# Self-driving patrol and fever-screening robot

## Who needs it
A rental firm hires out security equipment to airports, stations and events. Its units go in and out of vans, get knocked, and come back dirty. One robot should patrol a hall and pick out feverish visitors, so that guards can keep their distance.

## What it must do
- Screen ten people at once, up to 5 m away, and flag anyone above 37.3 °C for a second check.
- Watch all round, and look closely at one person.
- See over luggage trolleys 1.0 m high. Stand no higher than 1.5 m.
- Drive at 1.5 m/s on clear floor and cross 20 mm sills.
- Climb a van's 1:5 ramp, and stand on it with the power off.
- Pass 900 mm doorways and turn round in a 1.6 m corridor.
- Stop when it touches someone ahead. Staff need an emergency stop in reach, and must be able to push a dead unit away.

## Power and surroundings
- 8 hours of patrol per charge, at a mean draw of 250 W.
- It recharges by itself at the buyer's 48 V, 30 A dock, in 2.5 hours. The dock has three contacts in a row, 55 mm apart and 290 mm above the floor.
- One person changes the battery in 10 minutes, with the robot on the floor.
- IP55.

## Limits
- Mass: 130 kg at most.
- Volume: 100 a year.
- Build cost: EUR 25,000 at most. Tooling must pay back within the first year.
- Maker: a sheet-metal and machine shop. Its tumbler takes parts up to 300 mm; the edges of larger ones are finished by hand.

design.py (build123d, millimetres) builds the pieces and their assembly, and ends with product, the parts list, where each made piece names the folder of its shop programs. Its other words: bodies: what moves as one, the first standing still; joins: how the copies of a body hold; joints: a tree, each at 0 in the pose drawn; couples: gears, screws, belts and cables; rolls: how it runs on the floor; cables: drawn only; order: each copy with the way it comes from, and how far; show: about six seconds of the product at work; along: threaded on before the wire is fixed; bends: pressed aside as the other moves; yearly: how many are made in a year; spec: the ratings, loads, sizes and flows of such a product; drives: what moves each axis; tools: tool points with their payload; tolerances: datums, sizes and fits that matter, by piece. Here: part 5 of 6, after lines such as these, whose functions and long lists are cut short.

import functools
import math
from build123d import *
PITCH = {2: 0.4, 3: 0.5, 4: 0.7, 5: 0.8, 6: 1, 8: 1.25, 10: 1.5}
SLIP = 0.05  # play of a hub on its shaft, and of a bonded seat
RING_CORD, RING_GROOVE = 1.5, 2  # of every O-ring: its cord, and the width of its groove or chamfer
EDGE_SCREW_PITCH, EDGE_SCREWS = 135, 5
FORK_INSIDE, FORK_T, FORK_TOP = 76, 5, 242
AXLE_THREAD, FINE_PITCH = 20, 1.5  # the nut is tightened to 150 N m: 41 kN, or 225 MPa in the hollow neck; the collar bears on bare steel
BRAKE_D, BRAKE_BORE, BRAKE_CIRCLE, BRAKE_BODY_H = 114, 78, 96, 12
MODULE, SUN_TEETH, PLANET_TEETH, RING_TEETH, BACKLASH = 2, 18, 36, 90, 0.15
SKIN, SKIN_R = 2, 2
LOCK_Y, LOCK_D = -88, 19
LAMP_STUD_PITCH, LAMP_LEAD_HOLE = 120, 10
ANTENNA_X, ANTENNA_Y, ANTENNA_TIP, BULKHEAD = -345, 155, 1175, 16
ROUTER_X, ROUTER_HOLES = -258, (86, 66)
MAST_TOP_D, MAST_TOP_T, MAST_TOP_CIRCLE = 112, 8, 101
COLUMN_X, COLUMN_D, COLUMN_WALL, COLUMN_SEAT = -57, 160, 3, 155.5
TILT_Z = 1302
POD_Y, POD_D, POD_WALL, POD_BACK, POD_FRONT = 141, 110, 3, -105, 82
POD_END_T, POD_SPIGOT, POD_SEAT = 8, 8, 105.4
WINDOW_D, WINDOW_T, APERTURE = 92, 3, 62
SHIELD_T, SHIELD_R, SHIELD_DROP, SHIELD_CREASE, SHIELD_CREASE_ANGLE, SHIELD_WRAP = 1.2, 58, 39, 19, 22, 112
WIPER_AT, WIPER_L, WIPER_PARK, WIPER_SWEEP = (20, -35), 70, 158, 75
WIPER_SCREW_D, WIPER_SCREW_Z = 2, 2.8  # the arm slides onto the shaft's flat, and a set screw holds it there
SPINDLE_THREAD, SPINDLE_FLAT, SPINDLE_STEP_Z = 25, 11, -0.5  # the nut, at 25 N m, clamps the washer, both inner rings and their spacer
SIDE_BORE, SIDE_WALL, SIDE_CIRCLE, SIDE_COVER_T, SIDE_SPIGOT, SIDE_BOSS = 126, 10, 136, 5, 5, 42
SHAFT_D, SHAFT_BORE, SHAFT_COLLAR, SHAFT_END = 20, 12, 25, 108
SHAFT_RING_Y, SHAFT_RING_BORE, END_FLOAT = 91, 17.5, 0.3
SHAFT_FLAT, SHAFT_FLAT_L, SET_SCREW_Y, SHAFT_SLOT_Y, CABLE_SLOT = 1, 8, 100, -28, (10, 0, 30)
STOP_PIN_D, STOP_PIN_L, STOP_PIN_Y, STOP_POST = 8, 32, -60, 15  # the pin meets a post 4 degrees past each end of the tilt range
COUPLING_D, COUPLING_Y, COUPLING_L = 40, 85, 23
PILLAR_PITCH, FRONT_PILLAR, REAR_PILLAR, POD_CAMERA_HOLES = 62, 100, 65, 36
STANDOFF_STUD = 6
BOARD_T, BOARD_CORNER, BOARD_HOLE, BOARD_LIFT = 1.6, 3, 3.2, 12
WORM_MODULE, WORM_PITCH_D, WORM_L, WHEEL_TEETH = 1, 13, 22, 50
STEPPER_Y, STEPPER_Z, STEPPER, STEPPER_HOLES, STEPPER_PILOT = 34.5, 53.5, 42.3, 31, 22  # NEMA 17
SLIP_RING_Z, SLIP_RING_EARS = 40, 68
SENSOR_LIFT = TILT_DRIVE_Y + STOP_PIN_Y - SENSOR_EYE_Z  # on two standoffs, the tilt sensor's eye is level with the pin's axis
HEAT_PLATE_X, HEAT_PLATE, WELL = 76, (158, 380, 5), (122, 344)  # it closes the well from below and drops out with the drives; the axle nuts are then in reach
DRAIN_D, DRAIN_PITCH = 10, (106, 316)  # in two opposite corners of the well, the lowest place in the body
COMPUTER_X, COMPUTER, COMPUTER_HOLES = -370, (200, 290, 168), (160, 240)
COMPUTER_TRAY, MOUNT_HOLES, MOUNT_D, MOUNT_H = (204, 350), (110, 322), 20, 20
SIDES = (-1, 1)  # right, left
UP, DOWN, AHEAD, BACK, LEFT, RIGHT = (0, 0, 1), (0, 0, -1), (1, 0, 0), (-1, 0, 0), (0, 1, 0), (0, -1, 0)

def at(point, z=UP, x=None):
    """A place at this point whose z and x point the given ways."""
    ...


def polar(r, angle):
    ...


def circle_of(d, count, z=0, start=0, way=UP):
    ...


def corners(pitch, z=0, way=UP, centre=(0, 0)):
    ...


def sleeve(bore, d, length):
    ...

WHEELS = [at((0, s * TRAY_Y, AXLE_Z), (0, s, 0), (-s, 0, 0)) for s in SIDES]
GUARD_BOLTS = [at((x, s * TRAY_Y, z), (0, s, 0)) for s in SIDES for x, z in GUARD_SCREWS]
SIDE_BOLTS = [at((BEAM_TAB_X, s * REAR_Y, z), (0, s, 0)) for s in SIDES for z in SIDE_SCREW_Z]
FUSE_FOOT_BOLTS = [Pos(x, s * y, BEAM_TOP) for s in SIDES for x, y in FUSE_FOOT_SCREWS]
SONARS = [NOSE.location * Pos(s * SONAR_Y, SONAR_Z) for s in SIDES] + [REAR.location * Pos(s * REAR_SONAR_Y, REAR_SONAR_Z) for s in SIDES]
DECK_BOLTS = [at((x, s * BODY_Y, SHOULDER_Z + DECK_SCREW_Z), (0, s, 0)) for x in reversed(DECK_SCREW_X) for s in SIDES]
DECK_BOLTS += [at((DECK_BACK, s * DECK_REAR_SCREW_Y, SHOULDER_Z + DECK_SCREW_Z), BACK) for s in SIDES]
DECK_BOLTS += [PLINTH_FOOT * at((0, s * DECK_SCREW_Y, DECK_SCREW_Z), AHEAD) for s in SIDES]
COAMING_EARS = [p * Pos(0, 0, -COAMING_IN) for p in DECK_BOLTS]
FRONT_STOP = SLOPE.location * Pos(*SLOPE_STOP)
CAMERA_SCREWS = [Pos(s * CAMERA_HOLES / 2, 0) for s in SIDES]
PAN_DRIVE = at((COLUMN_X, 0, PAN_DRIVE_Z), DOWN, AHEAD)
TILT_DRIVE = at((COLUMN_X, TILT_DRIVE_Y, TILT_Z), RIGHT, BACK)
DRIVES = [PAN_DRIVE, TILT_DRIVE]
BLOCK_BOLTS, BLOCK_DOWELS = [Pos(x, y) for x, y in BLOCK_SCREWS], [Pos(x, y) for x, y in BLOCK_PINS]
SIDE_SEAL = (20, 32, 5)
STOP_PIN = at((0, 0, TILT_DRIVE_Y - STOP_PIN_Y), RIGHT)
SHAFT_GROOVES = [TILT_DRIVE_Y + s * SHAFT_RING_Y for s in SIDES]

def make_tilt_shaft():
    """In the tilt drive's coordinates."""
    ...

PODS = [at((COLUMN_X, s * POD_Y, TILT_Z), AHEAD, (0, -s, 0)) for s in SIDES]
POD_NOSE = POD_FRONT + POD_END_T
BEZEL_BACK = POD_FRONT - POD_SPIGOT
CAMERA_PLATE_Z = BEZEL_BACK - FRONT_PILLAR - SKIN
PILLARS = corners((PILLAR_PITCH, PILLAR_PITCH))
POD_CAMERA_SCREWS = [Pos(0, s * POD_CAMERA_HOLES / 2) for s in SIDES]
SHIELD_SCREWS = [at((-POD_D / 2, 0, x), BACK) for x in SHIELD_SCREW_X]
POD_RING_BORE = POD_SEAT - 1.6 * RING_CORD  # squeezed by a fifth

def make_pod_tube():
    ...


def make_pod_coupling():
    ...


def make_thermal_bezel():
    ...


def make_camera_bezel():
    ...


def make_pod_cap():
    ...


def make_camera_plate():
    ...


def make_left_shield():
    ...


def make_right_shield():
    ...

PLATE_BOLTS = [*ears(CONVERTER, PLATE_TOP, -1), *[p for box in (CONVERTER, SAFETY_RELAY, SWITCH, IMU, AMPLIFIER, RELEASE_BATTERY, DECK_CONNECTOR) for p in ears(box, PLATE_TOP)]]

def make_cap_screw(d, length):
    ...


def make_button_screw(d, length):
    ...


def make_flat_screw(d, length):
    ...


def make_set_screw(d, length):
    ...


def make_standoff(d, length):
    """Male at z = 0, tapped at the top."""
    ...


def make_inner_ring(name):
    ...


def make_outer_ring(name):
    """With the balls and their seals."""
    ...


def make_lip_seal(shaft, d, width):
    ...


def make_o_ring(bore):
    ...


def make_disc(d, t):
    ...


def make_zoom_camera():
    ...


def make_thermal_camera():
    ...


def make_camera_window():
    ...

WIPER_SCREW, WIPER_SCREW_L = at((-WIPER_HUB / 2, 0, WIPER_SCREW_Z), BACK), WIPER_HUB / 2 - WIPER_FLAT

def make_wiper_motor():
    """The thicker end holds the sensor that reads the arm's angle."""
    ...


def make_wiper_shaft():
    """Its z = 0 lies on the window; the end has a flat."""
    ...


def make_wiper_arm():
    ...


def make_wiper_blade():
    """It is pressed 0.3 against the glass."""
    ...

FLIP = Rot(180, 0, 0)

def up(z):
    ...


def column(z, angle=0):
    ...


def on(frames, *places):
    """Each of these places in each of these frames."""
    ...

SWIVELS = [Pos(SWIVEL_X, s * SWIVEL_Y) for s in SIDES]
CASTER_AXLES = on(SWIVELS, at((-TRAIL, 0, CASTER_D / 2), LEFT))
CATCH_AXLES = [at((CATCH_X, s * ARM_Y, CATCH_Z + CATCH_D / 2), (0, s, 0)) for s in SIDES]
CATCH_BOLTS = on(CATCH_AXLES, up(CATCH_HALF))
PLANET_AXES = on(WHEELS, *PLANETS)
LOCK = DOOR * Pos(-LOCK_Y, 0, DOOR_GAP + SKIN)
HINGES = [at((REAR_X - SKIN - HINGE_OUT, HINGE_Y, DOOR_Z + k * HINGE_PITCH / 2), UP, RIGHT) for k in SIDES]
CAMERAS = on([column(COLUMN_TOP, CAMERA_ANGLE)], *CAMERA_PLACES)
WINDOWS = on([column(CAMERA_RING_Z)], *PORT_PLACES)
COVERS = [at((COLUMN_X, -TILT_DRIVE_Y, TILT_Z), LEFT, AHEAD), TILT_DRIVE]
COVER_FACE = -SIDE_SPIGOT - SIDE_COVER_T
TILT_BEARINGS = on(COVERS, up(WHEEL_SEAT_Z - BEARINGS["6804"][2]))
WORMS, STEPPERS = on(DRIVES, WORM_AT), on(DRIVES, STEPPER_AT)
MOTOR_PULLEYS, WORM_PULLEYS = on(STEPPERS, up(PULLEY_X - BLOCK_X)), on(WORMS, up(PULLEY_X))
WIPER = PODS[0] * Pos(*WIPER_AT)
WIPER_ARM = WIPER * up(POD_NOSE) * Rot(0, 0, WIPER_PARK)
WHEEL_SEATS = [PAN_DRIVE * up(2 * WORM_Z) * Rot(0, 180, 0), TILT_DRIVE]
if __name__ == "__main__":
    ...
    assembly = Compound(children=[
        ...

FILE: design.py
        *[p * up(RING_CORD / 2 - SIDE_SPIGOT) * make_o_ring(SIDE_BORE) for p in COVERS],  # Side O-ring
        *[p * make_flat_screw(4, 10) for p in on(COVERS, *circle_of(SIDE_CIRCLE, 4, COVER_FACE, 45, DOWN))],  # Side cover screw
        *[p * make_inner_ring("6804") for p in TILT_BEARINGS],  # Tilt bearing inner
        *[p * make_outer_ring("6804") for p in TILT_BEARINGS],  # Tilt bearing outer
        *[p * up(COVER_FACE) * make_lip_seal(*SIDE_SEAL) for p in COVERS],  # Tilt seal
        TILT_DRIVE * make_tilt_shaft(),  # Tilt shaft-1
        TILT_DRIVE * STOP_PIN * up(SHAFT_BORE / 2) * make_disc(STOP_PIN_D, STOP_PIN_L),  # Stop pin-1
        *[COVERS[0] * p * sleeve(4.3, STOP_POST, STOP_POST) for p in BLOCK_BOLTS],  # Stop post
        *[COVERS[0] * p * up(STOP_POST) * make_cap_screw(4, 20) for p in BLOCK_BOLTS],  # Stop post screw

        *[TILT_DRIVE * up(z) * make_o_ring(SHAFT_RING_BORE) for z in reversed(SHAFT_GROOVES)],  # Shaft O-ring
        *[at((COLUMN_X, s * COUPLING_Y, TILT_Z), (0, s, 0), BACK) * make_pod_coupling() for s in SIDES],  # Pod coupling
        *[at((COLUMN_X - SHAFT_D / 2 + SHAFT_FLAT - 10, s * SET_SCREW_Y, TILT_Z), BACK) * make_set_screw(6, 10) for s in SIDES],  # Coupling screw
        *[p * make_pod_tube() for p in PODS],  # Pod tube
        PODS[0] * make_camera_bezel(),  # Camera bezel-1
        PODS[1] * make_thermal_bezel(),  # Thermal bezel-1
        PODS[0] * up(POD_NOSE - WINDOW_T) * make_camera_window(),  # Camera window-1
        PODS[1] * up(POD_NOSE - WINDOW_T) * make_disc(WINDOW_D, WINDOW_T),  # Thermal window-1
        *[p * make_o_ring(POD_RING_BORE) for p in on(PODS, up(POD_FRONT - 4), up(POD_BACK + 4))],  # Pod O-ring
        *[p * up(BEZEL_BACK) * FLIP * make_standoff(4, FRONT_PILLAR) for p in on(PODS, *PILLARS)],  # Front pillar
        *[p * up(CAMERA_PLATE_Z) * make_camera_plate() for p in PODS],  # Camera plate
        *[p * up(CAMERA_PLATE_Z) * FLIP * make_standoff(4, REAR_PILLAR) for p in on(PODS, *PILLARS)],  # Rear pillar
        PODS[0] * up(CAMERA_PLATE_Z + SKIN) * make_zoom_camera(),  # Zoom camera-1
        PODS[1] * up(CAMERA_PLATE_Z + SKIN) * make_thermal_camera(),  # Thermal camera-1
        *[p * up(CAMERA_PLATE_Z) * FLIP * make_cap_screw(4, 8) for p in on(PODS, *POD_CAMERA_SCREWS)],  # Pod camera screw
        *[p * make_pod_cap() for p in PODS],  # Pod cap
        *[p * up(POD_BACK - POD_END_T + 4.5) * FLIP * make_cap_screw(4, 20) for p in on(PODS, *PILLARS)],  # Pod cap screw
        Pos(COLUMN_X, -POD_Y, TILT_Z) * make_right_shield(),  # Right shield-1
        Pos(COLUMN_X, POD_Y, TILT_Z) * make_left_shield(),  # Left shield-1
        *[p * up(SHIELD_T) * make_button_screw(3, 5) for p in on(PODS, *SHIELD_SCREWS)],  # Shield screw
        WIPER * up(BEZEL_BACK) * make_wiper_motor(),  # Wiper motor-1
        WIPER_ARM * make_wiper_shaft(),  # Wiper shaft-1
        WIPER_ARM * make_wiper_arm(),  # Wiper arm-1
        WIPER_ARM * make_wiper_blade(),  # Wiper blade-1
        WIPER_ARM * WIPER_SCREW * make_set_screw(WIPER_SCREW_D, WIPER_SCREW_L),  # Wiper screw-1
    ])


# ======== The product
def made(material, finish, *names):
    return {name: {"folder": name.lower().replace(" ", "_"), "material": material, "finish": finish} for name in names}


def standard(kind, *names, **more):
    return {name: {"bought": kind, **more} for name in names}


def bought(kind, material, finish, grams, threads=()):
    return {"bought": kind, "material": material, "finish": finish, "grams": grams, **({"threads": list(threads)} if threads else {})}


def thread(d, start, end, male=False, pitch=None, at_=(0, 0)):
    return {"male": male, "d": d, "pitch": pitch or PITCH[d], "from": [*at_, start], "to": [*at_, end]}


def tapped(d, start, end, places):
    return [thread(d, start, end, at_=(p.position.X, p.position.Y)) for p in places]


def standoff(d, length, grams):
    return bought(f"hexagon standoff M{d} x {length}, male-female", "brass", "nickel", grams, [thread(d, 0, -STANDOFF_STUD, True), thread(d, length, length - 2.5 * d)])


def one(name, k=1):
    return f"{name}-{k}"


def each(name, count, group=1):
    """The copies of one group: the first count, the second count, and so on."""
    return [one(name, count * (group - 1) + k) for k in range(1, count + 1)]


def span(name, first, last):
    return [one(name, k) for k in range(first, last + 1)]


def pick(k, *names):
    """The k-th copy of each piece, or the k-th group of a (piece, count)."""
    return [copy for name in names for copy in ([one(name, k)] if isinstance(name, str) else each(*name, k))]


def xyz(place):
    return [round(v, 3) for v in place.position]


def way_of(place, sign=1):
    return [round(sign * v, 4) + 0.0 for v in place.z_axis.direction]


STEEL, SHEET, ALLOY, CASTING = "mild steel S235", "aluminium 5052-H32", "aluminium 6061-T6", "aluminium A356"
WHITE, BLACK, RUBBER, PLASTIC, STAINLESS = "white paint", "black paint", "black rubber", "black plastic", "stainless steel"
MOTOR = "brushless hub motor kit 48 V 500 W, 18 slots, 20 poles, magnets N35SH, with hexagon brake hub"
CASTER = "swivel plate caster 220 x 65, pneumatic, 150 kg"
BRAKE = "spring-applied power-off ring brake 24 V, 6.5 N m, 3 W held open"
ENCODER = "ring encoder, 1024 lines and commutation tracks, 5 V"
NEMA = "stepper motor NEMA 17, 0.26 N m, 1.2 A, with encoder"
LIDAR_UNIT = "16-line lidar 12 V 12 W, Ethernet"
LAMP_UNIT = "LED warning lamp 12 V 6 W, 180 x 105"
SLIP_RING = "capsule slip ring 22 mm, 18 ways 2 A, Ethernet"
WIPER_UNIT = "gear motor 12 mm, 12 V 1 W, 15 rpm, sealed shaft with absolute angle sensor"
WIPER_ARM_UNIT = "wiper arm 70 mm with blade"
RESET_UNIT = "flush reset button 22 mm, 1 NO"
RELEASE_UNIT = "key switch 22 mm, IP65, spring return to off, key comes out at off only, 1 NO and 2 NC"
STOP_UNIT = "emergency stop button 22 mm, 3 NC"
LOCK_UNIT = "cam lock 19 mm with nut and cam"
HINGE_UNIT = "weld-on lift-off hinge 48 mm, aluminium"

PIECES = {
    **made(STEEL, BLACK, "Tray", "Caster beam", "Post", "Rear post", "Rail", "Cross member", "Column seat", "Axle bracket", "Lug", "Backing plate", "Battery rail"),
    **made(STEEL, WHITE, "Bumper foot", "Bumper arm", "Bumper carrier", "Catch fork"),
    **made(STEEL, "#d8404a paint", "Guard"),
    **made("alloy steel 42CrMo4", "zinc steel", "Torque plate", "Planet carrier", "Spindle washer"),
    **made("foam", RUBBER, "Door gasket", "Side seal", "Chin seal", "Hatch gasket", "Well gasket", "Battery pad", "Seam gasket", "Column collar", "Cheek seal", "Nose seal"),
    **made("rubber EPDM", RUBBER, "Lamp gasket", "Post gasket", "Charge gasket"),
    **made("alloy steel 42CrMo4", "steel", "Axle", "Sun gear", "Planet pin", "Worm"),
    **made("stainless steel 303", "stainless steel", "Pan spindle", "Bearing spacer", "Tilt shaft"),
    **made("phosphor bronze", "bronze", "Worm wheel"),
    **made("brass C360", "brass", "Charge contact"),
    **made("acetal (POM)", "white plastic", "Planet"),
    **made("acetal (POM)", PLASTIC, "Charge block"),
    **made(CASTING, BLACK, "Hub shell"),
    **made(CASTING, WHITE, "Pan base", "Head housing"),
    **made(ALLOY, BLACK, "Hub cover", "Column ring"),
    **made(ALLOY, "aluminium", "Wheel face", "Hub cap", "Stator carrier", "Heat plate", "Worm block", "Motor plate"),
    **made(SHEET, "aluminium", "Electrical plate", "Fuse panel", "Battery hatch", "Battery strap", "Computer tray", "Camera carrier", "Camera plate"),
    **made(SHEET, WHITE, "Hood", "Right side", "Left side", "Rear panel", "Pedestal wall", "Pedestal top", "Side coaming", "Rear coaming", "Front coaming", "Door",
           "Plinth", "Plinth front", "Deck", "Deck back", "Seam rib", "Right shield", "Left shield"),
    **made(ALLOY, WHITE, "Post foot", "Lidar post", "Lidar seat", "Column base", "Column foot", "Column", "Column top", "Camera ring", "Head flange",
           "Head foot", "Turntable", "Side cover", "Pod coupling", "Pod tube", "Camera bezel", "Thermal bezel", "Pod cap"),
    **made("FR4", "green plastic", "Controller board", "Head board"),
    **standard("ISO4762 M3x6", "Board screw", "Stepper screw"),
    **standard("ISO4762 M3x8", "Ring camera screw", "Motor plate screw", "Sensor screw", "Connector screw"),
    **standard("ISO4762 M4x8", "Box screw", "Fuse panel screw", "Computer screw", "Slip ring screw", "Pod camera screw"),
    **standard("ISO4762 M4x10", "Brake screw", "Carrier screw", "Block screw", "Unit screw"),
    **standard("ISO4762 M4x12", "Lidar screw", finish=STAINLESS),
    **standard("ISO4762 M4x20", "Pod cap screw", "Stop post screw", finish=STAINLESS),
    **standard("ISO4762 M4x30", "Ring screw"),
    **standard("ISO4762 M5x10", "Plate screw"),
    **standard("ISO4762 M5x12", "Spindle screw", "Neck screw"),
    **standard("ISO4762 M6x10", "Mount screw"),
    **standard("ISO4762 M6x140", "Tie bolt"),
    **standard("ISO4762 M8x16", "Torque screw"),
    **standard("ISO4762 M8x20", "Bumper bolt", finish=STAINLESS),
    **standard("ISO4762 M8x35", "Head bolt", finish="blackened steel"),
    **standard("ISO4762 M8x150", "Column bolt"),
    **standard("ISO7380 M3x5", "Shield screw", finish=STAINLESS),
    **standard("ISO7380 M3x6", "Reader screw"),
    **standard("ISO7380 M4x8", "Router screw", "Rail screw", finish=STAINLESS),
    **standard("ISO7380 M4x10", "Deck screw", "Side screw", finish=STAINLESS),
    **standard("ISO7380 M5x8", "Guard screw", finish=STAINLESS),
    **standard("ISO7380 M5x10", "Hatch screw", finish=STAINLESS),
    **standard("ISO7380 M5x12", "Heat plate screw", "Post screw", finish=STAINLESS),
    **standard("ISO7380 M5x16", "Hood screw", finish=STAINLESS),
    **standard("ISO7380 M5x20", "Charge block screw", finish=STAINLESS),
    **standard("ISO7380 M6x12", "Terminal screw"),
    **standard("ISO10642 M4x10", "Side cover screw", finish=STAINLESS),
    **standard("ISO10642 M5x12", "Cover screw", finish=STAINLESS),
    **standard("ISO10642 M5x25", "Foot screw", finish=STAINLESS),
    **standard("ISO4026 M2x3", "Wiper screw", finish=STAINLESS),
    **standard("ISO4026 M3x4", "Pulley screw"),
    **standard("ISO4026 M6x10", "Coupling screw"),
    **standard("ISO4017 M10x25", "Caster bolt"),
    **standard("ISO4017 M10x55", "Catch bolt"),
    **standard("TAPPING 4.8x22", "Fan screw", finish=STAINLESS),
    **standard("ISO7040 M5", "Lamp nut"),
    **standard("ISO7040 M6", "Mount nut", "Strap nut"),
    **standard("ISO7040 M10", "Caster nut", "Catch nut"),
    **standard("ISO2338 3x12", "Dowel"),
    **standard("ISO2338 3x16", "Block dowel"),
    **standard("ISO2338 8x32", "Stop pin"),
    **standard("CLINCH M4", "Tab nut", "Coaming nut", "Unit nut", "Fuse panel nut", "Rail nut"),
    **standard("CLINCH M5", "Guard nut", "Charge block nut", "Hatch nut"),
    **standard("STUD M6x15", "Strap stud"),
    **standard("BEARING 6005", "Cover bearing inner", "Cover bearing outer"),
    **standard("BEARING 6004", "Shell bearing inner", "Shell bearing outer"),
    **standard("BEARING 6805", "Rotor bearing inner", "Rotor bearing outer"),
    **standard("BEARING 6000", "Planet bearing inner", "Planet bearing outer"),
    **standard("BEARING 6804", "Tilt bearing inner", "Tilt bearing outer"),
    **standard("BEARING 688", "Worm bearing inner", "Worm bearing outer"),
    **standard("ORING 234x1.5", "Cover O-ring"),
    **standard("ORING 128x1.5", "Neck O-ring"),
    **standard("ORING 126x1.5", "Side O-ring"),
    **standard("ORING 103x1.5", "Pod O-ring"),
    **standard("ORING 17.5x1.5", "Shaft O-ring"),
    **standard("ORING 9.5x1.5", "Contact O-ring"),
    "Pan bearing inner": bought("ball bearing 6808-2RS, 40 x 52 x 7", "steel", "steel", 12),
    "Pan bearing outer": bought("ball bearing 6808-2RS, 40 x 52 x 7", "steel", "steel", 21),
    "Hub seal": bought("rotary shaft seal 32 x 47 x 7, NBR", "rubber NBR", RUBBER, 10),
    "Pan seal": bought("rotary shaft seal 45 x 55 x 5, NBR", "rubber NBR", RUBBER, 6),
    "Tilt seal": bought("rotary shaft seal 20 x 32 x 5, NBR", "rubber NBR", RUBBER, 4),
    "Rivet nut": bought("blind rivet nut M5, flat head", "steel", "zinc steel", 2, [thread(5, 1, -12)]),
    "Axle key": bought("parallel key DIN 6885 A 8 x 7 x 13", "steel", "steel", 5),
    "Tolerance ring": bought("tolerance ring 20 x 21.5 x 12, slips at 12 N m", "spring steel", "steel", 2),
    "Deck gasket": bought("self-adhesive closed-cell foam tape 10 x 4.5", "foam", RUBBER, 14),
    "Beam seal": bought("self-adhesive closed-cell foam tape 15 x 4.5", "foam", RUBBER, 11),
    "Sealing washer": bought("nylon sealing washer 4.1 x 8 x 0.8", "PA6", "white plastic", 0.03),
    "Panel spacer": bought("aluminium spacer 4.3 x 8 x 3", "aluminium", "aluminium", 0.3),
    "Hatch spacer": bought("steel spacer 5.3 x 8 x 2", "steel", "zinc steel", 0.4),
    "Antenna washer": bought("large washer DIN 440 M16, 17.5 x 56 x 5", "steel", "zinc steel", 87),
    "Rotor shim": bought("support washer 25 x 29 x 2", "steel", "steel", 3),
    "Carrier shim": bought("support washer 20 x 27 x 3", "steel", "steel", 6),
    "Circlip": bought("shaft circlip DIN 471 20 x 1.2, groove 19 x 1.3", "spring steel", "blackened steel", 1.3),
    "Grommet": bought("rubber grommet for an 8 mm hole", "rubber EPDM", RUBBER, 0.5),
    "Drain plug": bought("labyrinth drain plug M10, IP66", "PA6", PLASTIC, 1, [thread(DRAIN_D, 0, -HEAT_PLATE[2], True)]),
    "Lead bush": bought("nylon cable bush 8 x 9 x 7", "PA6", "white plastic", 0.1),
    "Plate grommet": bought("rubber grommet for a 56 mm hole", "rubber EPDM", RUBBER, 4),
    "Bumper nut": bought("hexagon weld nut DIN 929 M8", "steel", BLACK, 6, [thread(8, 0, 6.5)]),
    "Lug nut": bought("serrated flange nut DIN 6923 M10", "steel", "blackened steel", 11, [thread(10, 0, 10)]),
    "Wheel stud": bought("press-in wheel stud M10 x 20, knurled", "steel", "zinc steel", 15, [thread(10, 8, 20, True)]),
    "Axle nut": bought("serrated flange nut DIN 6923 M20 x 1.5, class 8", "steel", "zinc steel", 75, [thread(AXLE_THREAD, 0, 20, pitch=FINE_PITCH)]),
    "Spindle nut": bought("shaft lock nut KM5, M25 x 1.5", "steel", "steel", 28, [thread(SPINDLE_THREAD, 0, 7, pitch=FINE_PITCH)]),
    "Contact circlip": bought("shaft circlip DIN 471 12 x 1, groove 11.5 x 1.1", "stainless steel", STAINLESS, 0.5),
    "Terminal washer": bought("conical spring washer DIN 6796 M6, pressed flat", "spring steel", "zinc steel", 1.4),
    "Ring terminal": bought("bare ring terminal 6 mm2, M6", "copper", "nickel", 2.1),
    "Door peg": bought("weld pin 6 x 10, ISO 13918 UT, aluminium", "aluminium", WHITE, 0.8),
    "Head sleeve": bought("aluminium spacer 8.4 x 18 x 10", "aluminium", "aluminium", 5),
    "Bulkhead nut": bought("panel nut M16 x 1", "brass", "nickel", 6, [thread(BULKHEAD, 0, 4, pitch=1)]),
    "Board standoff": standoff(3, BOARD_LIFT, 2),
    "Sensor standoff": standoff(3, SENSOR_LIFT, 2),
    "Slip ring standoff": standoff(4, SLIP_RING_Z, 12),
    "Front pillar": standoff(4, FRONT_PILLAR, 34),
    "Rear pillar": standoff(4, REAR_PILLAR, 24),
    "Rubber mount": bought("rubber buffer 20 x 20, M6 stud and M6 thread", "rubber NR", RUBBER, 18, [thread(6, 0, -12, True), thread(6, MOUNT_H, MOUNT_H - 9)]),
    "Stop post": bought("aluminium spacer 4.3 x 15 x 15", "aluminium", "aluminium", 7),
    "Safety edge": bought("pressure-sensitive safety edge 690 mm with clip-in foot, 2 NC channels", "rubber EPDM", RUBBER, 510),
    "Edge rail": bought("aluminium C-rail 28 x 10 for safety edges, cut to 662 and punched", "aluminium", "aluminium", 172),
    "Catch roller": bought("nylon roller 50 x 30, bore 16", "PA6", PLASTIC, 60),
    "Catch sleeve": bought("steel spacer 10.5 x 16 x 32", "steel", "zinc steel", 29),
    "Caster plate": bought(CASTER, "steel", "#b08d4a paint", 850),
    "Caster fork": bought(CASTER, "steel", "#b08d4a paint", 900),
    "Caster rim": bought(CASTER, "steel", "#b08d4a paint", 500),
    "Caster tyre": bought(CASTER, "rubber", RUBBER, 650),
    "Tyre": bought("flat-free tyre 3.50-10, microcellular polyurethane", "rubber", RUBBER, 2800),
    "Stator core": bought(MOTOR, "electrical steel", "steel", 1000),
    "Stator winding": bought(MOTOR, "copper", "copper", 650),
    "Rotor bell": bought(MOTOR, "steel", "zinc steel", 1680),
    "Rotor magnets": bought(MOTOR, "neodymium", "nickel", 155),
    "Ring gear": bought("internal ring gear, module 2, 90 teeth", "steel", "steel", 1150),
    "Brake magnet": bought(BRAKE, "steel", "blackened steel", 540, tapped(4, 0, 8, circle_of(BRAKE_CIRCLE, 3))),
    "Brake disc": bought(BRAKE, "friction lining", "dark grey plastic", 20),
    "Encoder reader": bought(ENCODER, "PC", PLASTIC, 5),
    "Encoder ring": bought(ENCODER, "aluminium", "aluminium", 13),
    "Battery": bought("lithium-ion NMC battery 48 V 50 Ah with fuse 60 A, protection board with CAN, thermistor and pilot-switched 30 A charge port", "ABS", "#28508c plastic", 15000),
    "Motor drive": bought("brushless servo drive 48 V 30 A, CAN, with brake output and release input", "aluminium", BLACK, 450),
    "Contactor": bought("DC contactor 60 V 80 A with mirror contact, coil 24 V 2 W", "PBT", PLASTIC, 200),
    "Precharge relay": bought("force-guided relay 60 V DC 3 A, 1 NO and 1 NC, coil 24 V, in its socket", "PA6", "dark grey plastic", 45),
    "Precharge resistor": bought("aluminium-housed wirewound resistor 22 ohm 50 W", "aluminium", "aluminium", 32),
    "Fuse block": bought("fuse block 58 V with negative bus, fuses 40 A, 7.5 A, 4 A, 1 A", "PBT", PLASTIC, 130),
    "Low-voltage fuse block": bought("fuse block 32 V, two buses, fuses 7.5 A, 5 A, 5 A, 3 A, 2 A, 1 A", "PBT", PLASTIC, 110),
    "Isolator": bought("battery isolator switch 48 V 100 A", "PBT", "red plastic", 180),
    "Converter 12 V": bought("DC converter 48 V to 12 V 10 A", "aluminium", "aluminium", 300),
    "Converter 24 V": bought("DC converter 48 V to 24 V 10 A", "aluminium", "aluminium", 300),
    "Safety relay": bought("configurable safety relay 24 V, 3 two-channel inputs, feedback loop, monitored reset, 4 timed contacts 6 A", "PA6", "yellow plastic", 260),
    "Ethernet switch": bought("Ethernet switch 12 V 5 W, 10 ports, 6 of them with a 12 V feed limited to 1.2 A each", "aluminium", BLACK, 250),
    "Inertial unit": bought("inertial unit 5 V 0.5 W, CAN", "aluminium", "orange paint", 50),
    "Amplifier": bought("audio amplifier 12 V, 2 x 5 W into 8 ohm", "aluminium", BLACK, 90),
    "Release battery": bought("NiMH standby battery 24 V 0.6 Ah with charger, thermistor and fuse 3 A", "ABS", PLASTIC, 300),
    "Deck connector": bought("keyed plug and socket, 24 poles 5 A", "PA6", "dark grey plastic", 45),
    "Head connector": bought("keyed plug and socket, 26 poles 3 A, shielded", "PBT", PLASTIC, 25),
    "Computer": bought("industrial edge computer with graphics module, 24 V 110 W", "aluminium", "dark grey paint", 5200, tapped(4, 0, 8, corners(COMPUTER_HOLES))),
    "Router": bought("5G and Wi-Fi router with satellite receiver, 12 V 6 W", "aluminium", BLACK, 300, tapped(4, 0, -8, corners(ROUTER_HOLES))),
    "Sonar sleeve": bought("ultrasonic sensor 5 V, 4 probes, in its rubber sleeve", "rubber EPDM", "white rubber", 25),
    "Sonar probes": bought("ultrasonic sensor 5 V, 4 probes, in its rubber sleeve", "aluminium", "light grey paint", 30),
    "Speaker": bought("waterproof speaker 50 mm, 8 ohm 5 W", "steel", PLASTIC, 60),
    "Microphone": bought("waterproof electret microphone 9.7 mm", "aluminium", "aluminium", 1),
    "Battery gauge": bought("battery gauge display 48 V", "ABS", "#3a55b0 plastic", 50),
    "Fan": bought("fan 92 x 25, 12 V 3 W", "PBT", PLASTIC, 95),
    "Fan louvre": bought("fan louvre 92 mm with filter mat", "ABS", "white plastic", 35),
    "Hinge pin half": bought(HINGE_UNIT, "aluminium", WHITE, 11),
    "Hinge socket half": bought(HINGE_UNIT, "aluminium", WHITE, 9),
    "Lock barrel": bought(LOCK_UNIT, "zinc", "chrome", 20, [thread(LOCK_D, 0, -12, True, 1)]),
    "Lock plug": bought(LOCK_UNIT, "zinc", "chrome", 12),
    "Lock nut": bought(LOCK_UNIT, "steel", "zinc steel", 6, [thread(LOCK_D, 0, 4, pitch=1)]),
    "Lock cam": bought(LOCK_UNIT, "steel", "zinc steel", 15),
    "Lamp base": bought(LAMP_UNIT, "ABS", PLASTIC, 110, [thread(5, 0, -10, True, at_=(0, s * LAMP_STUD_PITCH / 2)) for s in SIDES]),
    "Lamp reflector": bought(LAMP_UNIT, "ABS", "chrome", 80),
    "Blue lens": bought(LAMP_UNIT, "PC", "#1c4fd0 plastic", 70),
    "Red lens": bought(LAMP_UNIT, "PC", "#d0202c plastic", 70),
    "Rod antenna": bought("5G rod antenna 590 mm, N bulkhead", "glass fibre", WHITE, 250, [thread(BULKHEAD, 0, -14, True, 1)]),
    "Satellite antenna": bought("satellite antenna, through-hole M16", "ASA", "white plastic", 200, [thread(BULKHEAD, 0, -14, True, 1)]),
    "Whip antenna": bought("Wi-Fi whip antenna 160 mm, through-hole M16", "steel", BLACK, 45, [thread(BULKHEAD, 0, -14, True, 1)]),
    "Beacon base": bought("signal beacon 12 V 1 W, M16", "ABS", PLASTIC, 15, [thread(BULKHEAD, 0, -14, True, 1)]),
    "Beacon lens": bought("signal beacon 12 V 1 W, M16", "PC", "#e8c030 plastic", 8),
    "Stop switch": bought(STOP_UNIT, "PA6", "yellow plastic", 35, [thread(22, 0, -13, True, 1.5)]),
    "Stop button": bought(STOP_UNIT, "PA6", "red plastic", 15),
    "Stop nut": bought(STOP_UNIT, "PA6", PLASTIC, 3, [thread(22, 0, 4, pitch=1.5)]),
    "Reset button": bought(RESET_UNIT, "PA6", "blue plastic", 34, [thread(22, 0, -13, True, 1.5)]),
    "Reset nut": bought(RESET_UNIT, "PA6", PLASTIC, 3, [thread(22, 0, 4, pitch=1.5)]),
    "Release key switch": bought(RELEASE_UNIT, "zinc", "chrome", 70, [thread(22, 0, -13, True, 1.5)]),
    "Release nut": bought(RELEASE_UNIT, "PA6", PLASTIC, 3, [thread(22, 0, 4, pitch=1.5)]),
    "Lidar base": bought(LIDAR_UNIT, "aluminium", "dark grey paint", 250, tapped(4, 0, 6, circle_of(MAST_TOP_CIRCLE, 4, 0, 45))),
    "Lidar window": bought(LIDAR_UNIT, "PC", "#101c34 plastic", 480),
    "Lidar cap": bought(LIDAR_UNIT, "aluminium", WHITE, 130),
    "Lidar lid": bought(LIDAR_UNIT, "aluminium", BLACK, 20),
    "Ring camera": bought("network board camera 38 x 38, M12 lens, 12 V 2 W", "aluminium", BLACK, 40, tapped(3, 0, 7, CAMERA_SCREWS)),
    "Port glass": bought("tinted glass window 39.6 x 2", "glass", "#101418 plastic", 6),
    "Thermometer window": bought("silicon window 39.6 x 2", "glass", "#101418 plastic", 6),
    "Thermometer": bought("infrared thermometer head 26 mm, 5 V", "aluminium", BLACK, 15),
    "Slip ring": bought(SLIP_RING, "ABS", PLASTIC, 35),
    "Slip ring rotor": bought(SLIP_RING, "ABS", PLASTIC, 5),
    "Stepper": bought(NEMA, "steel", BLACK, 255, tapped(3, 0, -4.5, corners((STEPPER_HOLES, STEPPER_HOLES)))),
    "Stepper shaft": bought(NEMA, "steel", "steel", 6),
    "Motor pulley": bought("timing pulley GT2, 16 teeth, bore 5", "aluminium", "aluminium", 4, [{**thread(3, 0, 0), "from": [6.5, 0, 3.5], "to": [2.5, 0, 3.5]}]),
    "Worm pulley": bought("timing pulley GT2, 32 teeth, bore 8", "aluminium", "aluminium", 10, [{**thread(3, 0, 0), "from": [8, 0, 3.5], "to": [4, 0, 3.5]}]),
    "Belt": bought("timing belt GT2, 116 x 6", "rubber", RUBBER, 1),
    "Home sensor": bought("reflective optical home sensor 5 V, convergent beam, range 4 mm", "PC", PLASTIC, 2),
    "Camera window": bought("tinted glass window 92 x 3 with wiper hole", "glass", "#101418 plastic", 50),
    "Thermal window": bought("germanium window 92 x 3", "glass", "#101418 plastic", 106),
    "Zoom camera": bought("zoom block camera 12 V 4 W, Ethernet", "steel", BLACK, 300, tapped(4, 0, 9, POD_CAMERA_SCREWS)),
    "Thermal camera": bought("thermal imager 384 x 288, 12 V 3 W, Ethernet", "aluminium", BLACK, 220, tapped(4, 0, 9, POD_CAMERA_SCREWS)),
    "Wiper motor": bought(WIPER_UNIT, "steel", "steel", 27),
    "Wiper shaft": bought(WIPER_UNIT, "steel", "steel", 2),
    "Wiper arm": bought(WIPER_ARM_UNIT, "stainless steel", "light grey paint", 9,
                        [{**thread(WIPER_SCREW_D, 0, 0), "from": xyz(WIPER_SCREW), "to": xyz(WIPER_SCREW * up(SLIP - WIPER_SCREW_L))}]),
    "Wiper blade": bought(WIPER_ARM_UNIT, "rubber EPDM", RUBBER, 0.3),
}

HANDS = {1: "right", 2: "left"}
BODIES = {"frame": [one("Tray")]}
JOINTS, COUPLES, JOINS, MOTORS = [], [], [], []


def hinge(name, parent, copies, place, axis, **more):
    BODIES[name] = copies
    JOINTS.append({"name": name, "type": "hinge", "on": parent, "moves": name, "at": xyz(place), "axis": list(axis), **more})


def join(how, first, others):
    """One copy to each of several, or two lists pair by pair."""
    others = [others] if isinstance(others, str) else others
    firsts = [first] * len(others) if isinstance(first, str) else first
    JOINS.extend([a, b, how] for a, b in zip(firsts, others))


def press(k, *pairs):
    for a, b in pairs:
        firsts, others = pick(k, a), pick(k, b)
        join("press", firsts if len(firsts) > 1 else firsts[0], others)


for k, hand in HANDS.items():
    wheel, rotor, hub = f"{hand} wheel", f"{hand} rotor", WHEELS[k - 1]
    hinge(wheel, "frame", pick(k, "Hub shell", "Hub cover", "Hub seal", "Cover bearing outer", "Cover O-ring", ("Cover screw", 6), "Ring gear", ("Ring screw", 6),
                               ("Wheel stud", 4), "Shell bearing outer", "Tyre", "Wheel face", ("Lug nut", 4), "Hub cap"), hub, LEFT)
    hinge(rotor, "frame", pick(k, "Rotor bell", "Rotor magnets", ("Rotor bearing outer", 2), "Brake disc", "Encoder ring", "Sun gear"), hub, LEFT)
    for n in range(3 * k - 2, 3 * k + 1):
        hinge(f"planet {n}", "frame", pick(n, "Planet", "Planet bearing outer"), PLANET_AXES[n - 1], LEFT)
        COUPLES.append({"follows": f"planet {n}", "drive": wheel, "ratio": RING_TEETH / PLANET_TEETH, "between": [one("Planet", n), one("Ring gear", k)]})
        press(n, ("Planet", "Planet bearing outer"), ("Planet pin", "Planet bearing inner"))
        join("snap", *pick(n, "Planet", "Planet bearing outer"))
    COUPLES.append({"follows": rotor, "drive": f"planet {3 * k}", "ratio": -PLANET_TEETH / SUN_TEETH, "between": [one("Sun gear", k), one("Planet", 3 * k)]})
    MOTORS.append({"joint": wheel, "by": pick(k, "Stator core", "Rotor magnets"), "rated": 35, "peak": 60, "speed": 534, "brake": True})
    # Key, studs and seals have their interference as sold and are drawn size on size
    press(k, ("Hub cover", "Hub seal"), ("Hub cover", "Cover bearing outer"), ("Axle", "Cover bearing inner"), ("Axle", "Planet carrier"),
          ("Axle", "Shell bearing inner"), ("Axle", "Axle key"), ("Rotor bell", ("Rotor bearing outer", 2)), ("Rotor bell", "Sun gear"),
          ("Planet carrier", ("Planet pin", 3)), ("Hub shell", ("Wheel stud", 4)), ("Hub shell", "Shell bearing outer"),
          ("Hub shell", "Tyre"), ("Wheel face", "Hub cap"))
    join("glue", one("Axle", k), each("Rotor bearing inner", 2, k))
    join("glue", *pick(k, "Rotor bell", "Encoder ring"))
    join("snap", *pick(k, "Circlip", "Axle"))
    join("glue", one("Stator carrier", k), pick(k, "Stator core", "Lead bush"))
    hinge(f"{hand} swivel", "frame", pick(k, "Caster fork"), SWIVELS[k - 1] * up(FORK_TOP), UP)
    hinge(f"{hand} caster", f"{hand} swivel", pick(k, "Caster rim", "Caster tyre"), CASTER_AXLES[k - 1], LEFT)
    hinge(f"{hand} catch roller", "frame", pick(k, "Catch roller"), CATCH_AXLES[k - 1], LEFT)


def worm_drive(k):
    """The copies of a worm drive that stand still."""
    return pick(k, "Worm block", ("Block screw", 2), ("Block dowel", 2), ("Worm bearing outer", 2), "Motor plate", ("Motor plate screw", 2), "Stepper", ("Stepper screw", 4), "Belt",
                "Home sensor", ("Sensor screw", 2))


def pod(k):
    return pick(k, "Pod coupling", "Coupling screw", "Pod tube", ("Pod O-ring", 2), ("Front pillar", 4), "Camera plate", ("Rear pillar", 4), ("Pod camera screw", 2),
                "Pod cap", ("Pod cap screw", 4), ("Shield screw", 2), "Tilt bearing inner", "Shaft O-ring")


hinge("pan", "frame", [*pick(1, "Turntable", "Pan spindle", ("Pan bearing inner", 2), "Bearing spacer", "Spindle washer", "Spindle nut", "Slip ring rotor", "Worm wheel", "Tolerance ring",
                             ("Spindle screw", 4), "Head board", "Head housing", "Neck O-ring", ("Neck screw", 4), ("Side cover", 2), ("Side O-ring", 2), ("Side cover screw", 8),
                             ("Tilt bearing outer", 2), ("Tilt seal", 2), ("Stop post", 2), ("Stop post screw", 2), ("Sensor standoff", 2)),
                       *pick(2, ("Board standoff", 4), ("Board screw", 4)), one("Circlip", 3), *worm_drive(2)], PAN_DRIVE, UP)
hinge("tilt", "pan", [*pick(1, "Tilt shaft", "Stop pin", "Camera bezel", "Thermal bezel", "Camera window", "Thermal window", "Zoom camera", "Thermal camera", "Right shield",
                            "Left shield", "Wiper motor"), *pick(2, "Worm wheel", "Tolerance ring"), *pod(1), *pod(2)], column(TILT_Z), RIGHT, range=[-90, 90])
hinge("wiper", "tilt", pick(1, "Wiper shaft", "Wiper arm", "Wiper blade", "Wiper screw"), WIPER_ARM, AHEAD, range=[-WIPER_SWEEP, 0])
MOTORS.append({"joint": "wiper", "by": pick(1, "Wiper motor", "Wiper shaft"), "rated": 0.1, "peak": 0.2, "speed": 90})
for k, axis, parent, ratio, rated, speed in ((1, "pan", "frame", -WHEEL_TEETH, 3, 60), (2, "tilt", "pan", WHEEL_TEETH, 4, 40)):
    worm, motor = f"{axis} worm", f"{axis} motor"
    hinge(worm, parent, [*pick(k, "Worm", ("Worm bearing inner", 2), "Worm pulley"), one("Pulley screw", k + 2)], WORMS[k - 1], way_of(WORMS[k - 1]))
    hinge(motor, parent, pick(k, "Stepper shaft", "Motor pulley", "Pulley screw"), STEPPERS[k - 1], way_of(WORMS[k - 1]))
    COUPLES.append({"follows": worm, "drive": axis, "ratio": ratio, "between": pick(k, "Worm", "Worm wheel")})
    COUPLES.append({"follows": motor, "drive": worm, "between": pick(k, "Motor pulley", "Worm pulley"), "belt": one("Belt", k)})
    MOTORS.append({"joint": axis, "by": pick(k, "Stepper", "Stepper shaft"), "rated": rated, "peak": 8, "speed": speed})
    # Worms and tilt shaft are a light drive fit (j6) in their bearings, drawn size on size; a shim takes up each worm's end play
    press(k, ("Worm block", ("Worm bearing outer", 2)), ("Worm", ("Worm bearing inner", 2)), ("Side cover", "Tilt bearing outer"), ("Side cover", "Tilt seal"),
          ("Worm wheel", "Tolerance ring"))
hinge("door", "frame", pick(1, "Door", ("Door peg", 2), "Door gasket", ("Hinge socket half", 2), "Lock barrel", "Lock nut"), HINGES[0], UP, range=[-100, 0], after={"lock": 90},
      lifts_off=True, holds_by="hand")
hinge("lock", "door", pick(1, "Lock plug", "Lock cam"), LOCK, BACK, range=[0, 90], holds_by=pick(1, "Lock barrel", "Lock plug"))

# Welded frame, bumper, body shell, deck and column
join("weld", one("Tray"), [one("Caster beam"), *each("Post", 4), *each("Axle bracket", 2), *each("Backing plate", 2), *each("Battery rail", 3)])
join("weld", one("Caster beam"), each("Rear post", 2))
join("weld", each("Post", 4), each("Lug", 4))
for k in HANDS:
    join("weld", one("Rail", k), [*pick(k, ("Post", 2), "Rear post"), *each("Cross member", 3)])
    join("weld", one("Axle bracket", k), one("Post", 2 * k - 1))
    join("weld", one("Bumper arm", k), [one("Bumper foot", k), one("Bumper carrier"), one("Catch fork", k)])
    join("weld", one("Backing plate", k), each("Bumper nut", 2, k))
    join("weld", *pick(k, "Pod tube", "Pod coupling"))
    join("crimp", one("Rail", k), each("Rivet nut", 3, k))
    join("press", one("Tilt shaft"), one("Tilt bearing inner", k))
join("weld", one("Column seat"), span("Cross member", 2, 3))
join("weld", one("Hood"), pick(1, "Right side", "Left side", "Rear panel", "Pedestal wall", "Pedestal top", ("Side coaming", 2), "Rear coaming", "Front coaming"))
join("weld", one("Rear panel"), [*pick(1, "Right side", "Left side"), *each("Hinge pin half", 2)])
join("weld", one("Door"), [*each("Hinge socket half", 2), *each("Door peg", 2)])
join("weld", pick(1, "Pedestal wall", "Plinth", "Deck"), pick(1, "Pedestal top", "Plinth front", "Deck back"))
join("weld", pick(1, "Plinth", "Deck", "Deck"), each("Seam rib", 3))
join("weld", one("Lidar post"), pick(1, "Post foot", "Lidar seat"))
join("weld", one("Column"), pick(1, "Column foot", "Column top"))
# Inserts and press fits
PLATE_NUTS, FOOT_NUTS = each("Unit nut", len(PLATE_BOLTS)), span("Unit nut", len(PLATE_BOLTS) + 1, len(PLATE_BOLTS) + len(FUSE_FOOT_BOLTS))
join("press", one("Tray"), [*each("Guard nut", 4), *each("Hatch nut", 14), *each("Strap stud", 2)])
join("press", one("Caster beam"), [*each("Tab nut", 4), *FOOT_NUTS])
join("press", one("Electrical plate"), PLATE_NUTS)
join("press", one("Bumper carrier"), each("Rail nut", EDGE_SCREWS))
join("snap", *pick(1, "Safety edge", "Edge rail"))
join("press", one("Fuse panel"), each("Fuse panel nut", 6))
EAR_OWNERS = 2 * each("Side coaming", 2) + 2 * [one("Rear coaming")] + 2 * [one("Front coaming")]
join("press", EAR_OWNERS, each("Coaming nut", 8))
join("press", one("Rear panel"), each("Charge block nut", 2))
join("snap", pick(1, "Hood", "Hood", "Rear panel", "Rear panel"), each("Sonar sleeve", 4))
join("press", one("Camera ring"), each("Dowel", 2))
join("press", one("Pan base"), pick(1, ("Pan bearing outer", 2), "Pan seal", ("Block dowel", 2)))
join("press", one("Side cover", 2), each("Block dowel", 2, 2))
join("press", one("Pan spindle"), [*each("Pan bearing inner", 2), one("Tolerance ring")])
join("snap", one("Circlip", 3), one("Pan spindle"))
join("snap", each("Contact circlip", 3), each("Charge contact", 3))
join("press", one("Tilt shaft"), [one("Tolerance ring", 2), one("Stop pin")])
# Self-adhesive foam, and windows and sensors that are bonded in
join("glue", one("Tray"), pick(1, ("Side seal", 2), ("Cheek seal", 2), "Chin seal"))
join("glue", one("Hood"), each("Nose seal", 2))
join("glue", pick(1, "Caster beam", "Battery hatch", "Heat plate", "Door", "Seam rib", "Plinth"), pick(1, "Beam seal", "Hatch gasket", "Well gasket", "Door gasket", "Seam gasket", "Column collar"))
join("glue", one("Deck gasket"), pick(1, ("Side coaming", 2), "Rear coaming", "Front coaming"))
join("glue", EAR_OWNERS + 4 * [one("Caster beam")], each("Panel spacer", 12))
join("glue", one("Battery hatch"), each("Battery pad", 2))
join("glue", one("Camera ring"), [*each("Port glass", 4), *each("Thermometer window", 4), *each("Thermometer", 4)])
join("glue", pick(1, "Camera bezel", "Thermal bezel", "Hood"), pick(1, "Camera window", "Thermal window", "Microphone"))
join("glue", each("Lamp base", 2), each("Lamp reflector", 2))
join("glue", each("Lamp reflector", 2), pick(1, "Blue lens", "Red lens"))
# Bedded in silicone, which also seals them
join("glue", pick(1, "Right side", "Pan spindle", "Camera bezel"), pick(1, "Battery gauge", "Slip ring rotor", "Wiper motor"))
join("glue", one("Hood"), each("Speaker", 2))
# Tapped screws and the spindle's nut have thread locker; outside screws have a sealing ring and the column's flanges and the lidar's seat have sealant


# ======== Order of assembly
def put(copies, way=UP, travel=40, **more):
    return {"put": [copies] if isinstance(copies, str) else copies, "from": list(way), "travel": travel, **more}


def first(copies):
    return {"put": [copies] if isinstance(copies, str) else copies}


def along(copies, *moves):
    return {"put": [copies] if isinstance(copies, str) else copies, "path": [list(move) for move in moves]}


def group(name, *steps):
    return {"group": name, "steps": list(steps)}


def singly(name, places, sign=1, travel=30, start=1):
    """Copies that each go in along their own axis; those that point the same way share a step."""
    ways = {}
    for k, place in enumerate(places, start):
        ways.setdefault(tuple(way_of(place, sign)), []).append(one(name, k))
    return [put(copies, way, travel) for way, copies in ways.items()]


def bearing(name, k):
    return pick(k, f"{name} bearing inner", f"{name} bearing outer")


def times(way, length):
    return [v * length for v in way]


def beside_post(name, way, start):
    """Four screws round the lidar's post come in from the side."""
    return [along(one(name, k + 1), times(way, 20), (*polar(40, start + 90 * k), 0), times(way, 300)) for k in range(4)]

def hub_motor(k):
    out, inward, hand = way_of(WHEELS[k - 1]), way_of(WHEELS[k - 1], -1), HANDS[k]
    planets = range(3 * k - 2, 3 * k + 1)
    return [
        group(f"{hand} cover", first(one("Hub cover", k)), put(bearing("Cover", k), inward), put(one("Hub seal", k), inward), put(one("Cover O-ring", k), out)),
        group(f"{hand} stator", first(one("Stator carrier", k)), put(one("Lead bush", k), inward), put(pick(k, "Stator core", "Stator winding"), inward),
              put(one("Encoder reader", k), out), put(each("Reader screw", 2, k), out), put(pick(k, "Brake magnet", "Brake disc"), out), put(each("Brake screw", 3, k), inward)),
        group(f"{hand} rotor", first(pick(k, "Rotor bell", "Rotor magnets")), put(one("Encoder ring", k), inward),
              put(bearing("Rotor", 2 * k), inward), put(bearing("Rotor", 2 * k - 1), inward), put(one("Sun gear", k), out)),
        *[group(f"planet {n}", first(one("Planet", n)), put(bearing("Planet", n), out)) for n in planets],
        group(f"{hand} planets", first(one("Planet carrier", k)), put(each("Planet pin", 3, k), inward), *[put(f"@planet {n}", inward) for n in planets]),
        group(f"{hand} shell", first(one("Hub shell", k)), put(each("Wheel stud", 4, k), inward, 80), put(one("Ring gear", k), inward, 80), put(each("Ring screw", 6, k), inward, 80),
              put(bearing("Shell", k), out)),
        group(f"{hand} wheel", first(one("Axle", k)), put(f"@{hand} cover", out, 110),
              along(one("Axle key", k), times(WHEELS[k - 1].x_axis.direction, 5), times(out, 90)),
              put(f"@{hand} stator", out, 90), put(one("Rotor shim", k), out, 70),
              # With 24 V on the brake's lead its disc lies loose. A screw puller lowers the rotor against its magnets, and is turned until the taper has taken the disc along
              put(f"@{hand} rotor", out, 90), put(f"@{hand} planets", out, 50),
              put(one("Carrier shim", k), out), put(f"@{hand} shell", out, 100), put(each("Cover screw", 6, k), inward),
              put(one("Circlip", k), out, 15), put(one("Tyre", k), out, 100), put(one("Wheel face", k), out), put(each("Lug nut", 4, k), out), put(one("Hub cap", k), out)),
        put(f"@{hand} wheel", out, 130), *[along(one(name, k), times(inward, 60), times(UP, 60), times(AHEAD, 400)) for name in ("Torque plate", "Torque screw", "Axle nut")],
    ]


def worm_module(k):
    way, drive = way_of(WORMS[k - 1]), ("pan", "tilt")[k - 1]
    return group(f"{drive} drive", first(one("Worm block", k)), put(bearing("Worm", 2 * k - 1), way, 50), put(one("Worm", k), way, 50), put(bearing("Worm", 2 * k), way),
                 put(one("Motor plate", k), way), put(each("Motor plate screw", 2, k), way), put(pick(k, "Stepper", "Stepper shaft"), times(way, -1), 70),
                 put(each("Stepper screw", 4, k), way), put(pick(k, "Motor pulley", "Worm pulley"), way),
                 *singly("Pulley screw", [MOTOR_PULLEYS[k - 1] * at((0, 0, 0), AHEAD)], travel=10, start=k),
                 *singly("Pulley screw", [WORM_PULLEYS[k - 1] * at((0, 0, 0), AHEAD)], travel=10, start=k + 2),
                 {"put": [one("Belt", k)], "in_place": "wound"})  # the belt goes on together with its pulleys


def mesh_in(k):
    """The worm slides into the wheel's teeth; the block is dowelled, and then screwed down."""
    drive, away = DRIVES[k - 1], way_of(DRIVES[k - 1])
    return [along(f"@{('pan', 'tilt')[k - 1]} drive", times(drive.y_axis.direction, 10), times(away, 190)), put(each("Block dowel", 2, k), away), put(each("Block screw", 2, k), away)]


def pod_steps(k, bezel_name, window, camera, shield_name):
    out, hand = (RIGHT, LEFT)[k - 1], HANDS[k]
    wiper = [put(pick(1, "Wiper motor", "Wiper shaft"), BACK), put(pick(1, "Wiper arm", "Wiper blade"), AHEAD),
             put(one("Wiper screw"), way_of(WIPER_ARM * WIPER_SCREW), 10)] if k == 1 else []
    return [
        group(f"{hand} tube", first(one("Pod tube", k)), put(one("Pod coupling", k), times(out, -1))),
        put(one("Shaft O-ring", k), out, 25), put(f"@{hand} tube", out), put(one("Coupling screw", k), BACK, 110),
        group(f"{hand} plate", first(one("Camera plate", k)), put(one(camera), AHEAD), put(each("Pod camera screw", 2, k), BACK)),
        group(f"{hand} camera", first(one(bezel_name)), put(one(window), AHEAD), put(one("Pod O-ring", 2 * k - 1), BACK, 10), *wiper, put(each("Front pillar", 4, k), BACK),
              put(f"@{hand} plate", BACK, 120), put(each("Rear pillar", 4, k), BACK)),
        put(f"@{hand} camera", AHEAD, 200),
        group(f"{hand} cap", first(one("Pod cap", k)), put(one("Pod O-ring", 2 * k), AHEAD, 10)),
        put(f"@{hand} cap", BACK), put(each("Pod cap screw", 4, k), BACK), put(one(shield_name), UP, 120), put(each("Shield screw", 2, k), out),
    ]


ORDER = [
    # Frame
    first(one("Tray")), put(each("Battery rail", 3), UP, 200), put(one("Caster beam")), put(each("Post", 4), UP, 200), put(each("Rear post", 2)),
    put(each("Axle bracket", 2), UP, 120), put(each("Lug", 4), UP, 170), put(each("Backing plate", 2), UP, 170), put(each("Bumper nut", 4), BACK),
    put(each("Rail", 2)), put(each("Cross member", 3)), put(one("Column seat")),
    put(each("Rivet nut", 6)), *singly("Guard nut", GUARD_BOLTS, -1), put(FOOT_NUTS, DOWN), *singly("Tab nut", SIDE_BOLTS, -1),
    along(span("Hatch nut", 1, 6), times(AHEAD, 50), times(UP, 420)), along(span("Hatch nut", 7, 14), times(UP, 150), times(AHEAD, 360)), put(each("Strap stud", 2), DOWN),
    put(one("Guard"), RIGHT), put(one("Guard", 2), LEFT), *singly("Guard screw", GUARD_BOLTS),
    *[group(f"catch roller {k}", first(one("Catch roller", k)), put(one("Catch sleeve", k), LEFT)) for k in HANDS],
    group("bumper", first(one("Bumper carrier")), put(each("Bumper arm", 2), BACK), put(each("Bumper foot", 2), BACK), put(each("Catch fork", 2), DOWN), put(each("Rail nut", EDGE_SCREWS), BACK),
          put(one("Edge rail"), AHEAD), put(each("Rail screw", EDGE_SCREWS), AHEAD), put(one("Safety edge"), AHEAD),
          *[put(f"@catch roller {k}", DOWN, 60) for k in HANDS], *singly("Catch bolt", CATCH_BOLTS, travel=70), *singly("Catch nut", CATCH_BOLTS, -1)),
    put(one("Grommet"), AHEAD, 10), put("@bumper", AHEAD), put(each("Bumper bolt", 4), AHEAD),
    *[put(pick(k, "Caster plate", "Caster fork", "Caster rim", "Caster tyre"), BACK, 250) for k in HANDS],
    put(each("Caster bolt", 8)), *[along(each("Caster nut", 8)[k::2], times(DOWN, 19), times(way, 30), times(DOWN, 260)) for k, way in enumerate((RIGHT, LEFT))],
    put(one("Beam seal"), UP, 260), put(one("Side seal"), RIGHT), put(one("Side seal", 2), LEFT), put(one("Cheek seal"), LEFT), put(one("Cheek seal", 2), RIGHT), put(one("Chin seal"), UP, 120),
    *singly("Panel spacer", SIDE_BOLTS, start=9),
    *hub_motor(1), *hub_motor(2),
    # Electrics
    along(one("Battery strap"), times(UP, 100), times(AHEAD, 330)), put(each("Strap nut", 2)),
    group("power plate", first(one("Heat plate")), put(one("Well gasket")), put(span("Hatch spacer", 7, 14)), put(each("Drain plug", 2), DOWN),
          put(pick(1, ("Motor drive", 2), ("Contactor", 2), "Precharge relay", "Precharge resistor")), put(span("Box screw", 7, 18))),
    put("@power plate", DOWN, 70), put(each("Heat plate screw", 8), DOWN),
    group("control plate", first(one("Electrical plate")), put(PLATE_NUTS, DOWN), put(one("Plate grommet"), UP, 10),
          put(pick(1, "Converter 12 V", "Converter 24 V", "Safety relay", "Ethernet switch", "Inertial unit", "Amplifier", "Release battery", "Deck connector")),
          put(each("Unit screw", len(PLATE_BOLTS))), put(each("Board standoff", 4)), put(one("Controller board")), put(each("Board screw", 4))),
    along("@control plate", times(UP, 10), times(AHEAD, 360)), put(each("Plate screw", 4)),
    put(each("Rubber mount", 4)), put(each("Mount nut", 4), DOWN, 12),
    group("computer", first(one("Computer tray")), put(one("Computer")), put(each("Computer screw", 4), DOWN)),
    put("@computer", BACK, 280), put(each("Mount screw", 4)),
    group("fuses", first(one("Fuse panel")), put(each("Fuse panel nut", 6), AHEAD), put(pick(1, "Isolator", "Fuse block", "Low-voltage fuse block"), BACK), put(each("Box screw", 6), BACK)),
    put("@fuses", UP, 240), put(each("Fuse panel screw", 4)),
    # Body shell
    group("door", first(one("Door")), put(each("Hinge socket half", 2), BACK), put(each("Door peg", 2), AHEAD), put(one("Door gasket"), AHEAD),
          put(pick(1, "Lock barrel", "Lock plug"), BACK), put(one("Lock nut"), AHEAD)),
    *[group(f"contact {k}", first(one("Charge contact", k)), put(one("Contact O-ring", k), AHEAD, 30)) for k in (1, 2, 3)],
    group("charger", first(one("Charge block")), *[put(f"@contact {k}", BACK) for k in (1, 2, 3)], put(each("Contact circlip", 3), AHEAD, 20), put(one("Charge gasket"), AHEAD)),
    group("shell", first(one("Hood")), put(one("Right side"), DOWN, 350), put(one("Left side"), DOWN, 350), put(one("Rear panel"), BACK, 100), put(one("Pedestal wall"), UP, 150),
          put(one("Pedestal top")), put(pick(1, "Rear coaming", "Front coaming")), put(each("Side coaming", 2)), put(each("Hinge pin half", 2), BACK), *singly("Coaming nut", COAMING_EARS, -1, 10),
          put(each("Charge block nut", 2), AHEAD), *[put(pick(n, "Sonar sleeve", "Sonar probes"), way_of(p)) for n, p in enumerate(SONARS, 1)],
          along(pick(1, ("Speaker", 2), "Microphone", ("Nose seal", 2)), times(BACK, 100), times(DOWN, 160)), put(one("Battery gauge"), LEFT),
          put(pick(3, "Stop switch", "Stop button"), way_of(FRONT_STOP), 60), put(one("Stop nut", 3), way_of(FRONT_STOP, -1), 50), put(each("Fan", 2), AHEAD), put(each("Fan louvre", 2), BACK),
          put(each("Fan screw", 8), BACK), put("@charger", BACK), put(each("Charge block screw", 2), BACK), put(each("Ring terminal", 3), AHEAD), put(each("Terminal washer", 3), AHEAD),
          put(each("Terminal screw", 3), AHEAD),
          {**along("@door", times(UP, 15), times(BACK, 60)), "turn": {"at": xyz(HINGES[0]), "axis": list(UP), "angle": -90}}, put(one("Lock cam"), AHEAD)),
    put("@shell", UP, 360), put(each("Hood screw", 6)), *singly("Sealing washer", SIDE_BOLTS, start=9), *singly("Side screw", SIDE_BOLTS),
    # Plinth
    group("plinth", first(one("Plinth")), put(one("Plinth front"), DOWN, 80), put(one("Seam rib"), DOWN, 80), put(one("Seam gasket"), BACK), put(one("Column collar"), DOWN),
          put(pick(1, "Beacon base", "Beacon lens")), put(one("Bulkhead nut", 5), DOWN)),
    put(one("Deck gasket")), *singly("Panel spacer", DECK_BOLTS), put("@plinth", UP, 90),
    *[step for name in ("Sealing washer", "Deck screw") for step in (*singly(name, DECK_BOLTS[:2]), *singly(name, DECK_BOLTS[6:], start=7))],
    # Lidar and column
    group("lidar", first(one("Lidar post")), put(one("Post foot"), DOWN), put(one("Lidar seat")), put(pick(1, "Lidar base", "Lidar window", "Lidar cap", "Lidar lid")),
          *beside_post("Lidar screw", DOWN, 45)),
    put(one("Post gasket")), put("@lidar"), *beside_post("Post screw", UP, 0),
    put(one("Column ring"), UP, 90), put(one("Column base"), UP, 90), put(one("Column ring", 2)),
    group("column", first(one("Column")), put(one("Column foot"), DOWN), put(one("Column top"))),
    put("@column"), put(each("Column bolt", 6), UP, 490),
    group("cameras", first(one("Camera carrier")), *singly("Ring camera", CAMERAS), *singly("Ring camera screw", on(CAMERAS, *CAMERA_SCREWS), -1, 15)),
    put("@cameras"), put(each("Carrier screw", 2)),
    group("camera ring", first(one("Camera ring")), *singly("Thermometer", WINDOWS[::2]), *singly("Thermometer window", WINDOWS[::2]), *singly("Port glass", WINDOWS[1::2]),
          put(each("Dowel", 2))),
    put("@camera ring", UP, 110), put(one("Head flange")), put(each("Tie bolt", 4), UP, 160),
    # Head
    worm_module(1), worm_module(2),
    *[group(f"{hand} side cover", first(one("Side cover", k)), put(bearing("Tilt", k), way_of(COVERS[k - 1])),
            put(one("Side O-ring", k), way_of(COVERS[k - 1]))) for k, hand in HANDS.items()],
    *[group(f"{axis} wheel", first(one("Worm wheel", k)), put(one("Tolerance ring", k), way_of(WHEEL_SEATS[k - 1], -1))) for k, axis in ((1, "pan"), (2, "tilt"))],
    group("tilt shaft", first(one("Tilt shaft")), put("@tilt wheel", LEFT, 70), put(one("Stop pin"), UP, 10)),
    group("stop cover", first("@right side cover"), put(each("Sensor standoff", 2), LEFT), put([*each("Stop post", 2), one("Home sensor", 2)], LEFT),
          put([*each("Stop post screw", 2), *each("Sensor screw", 2, 2)], LEFT)),
    # The covers have no seals yet, so a tube reaches through each to the bearing's inner ring, and no press force passes the balls
    group("tilt axis", first("@left side cover"), put("@tilt shaft", RIGHT, 60), *mesh_in(2)),
    group("upper head", first(one("Turntable")), put(one("Pan spindle"), DOWN), put(each("Spindle screw", 4)), put(each("Board standoff", 4, 2)), put(one("Head board")),
          put(each("Board screw", 4, 2)), put(one("Neck O-ring")), put(one("Head housing"), UP, 50), put(each("Neck screw", 4), DOWN)),
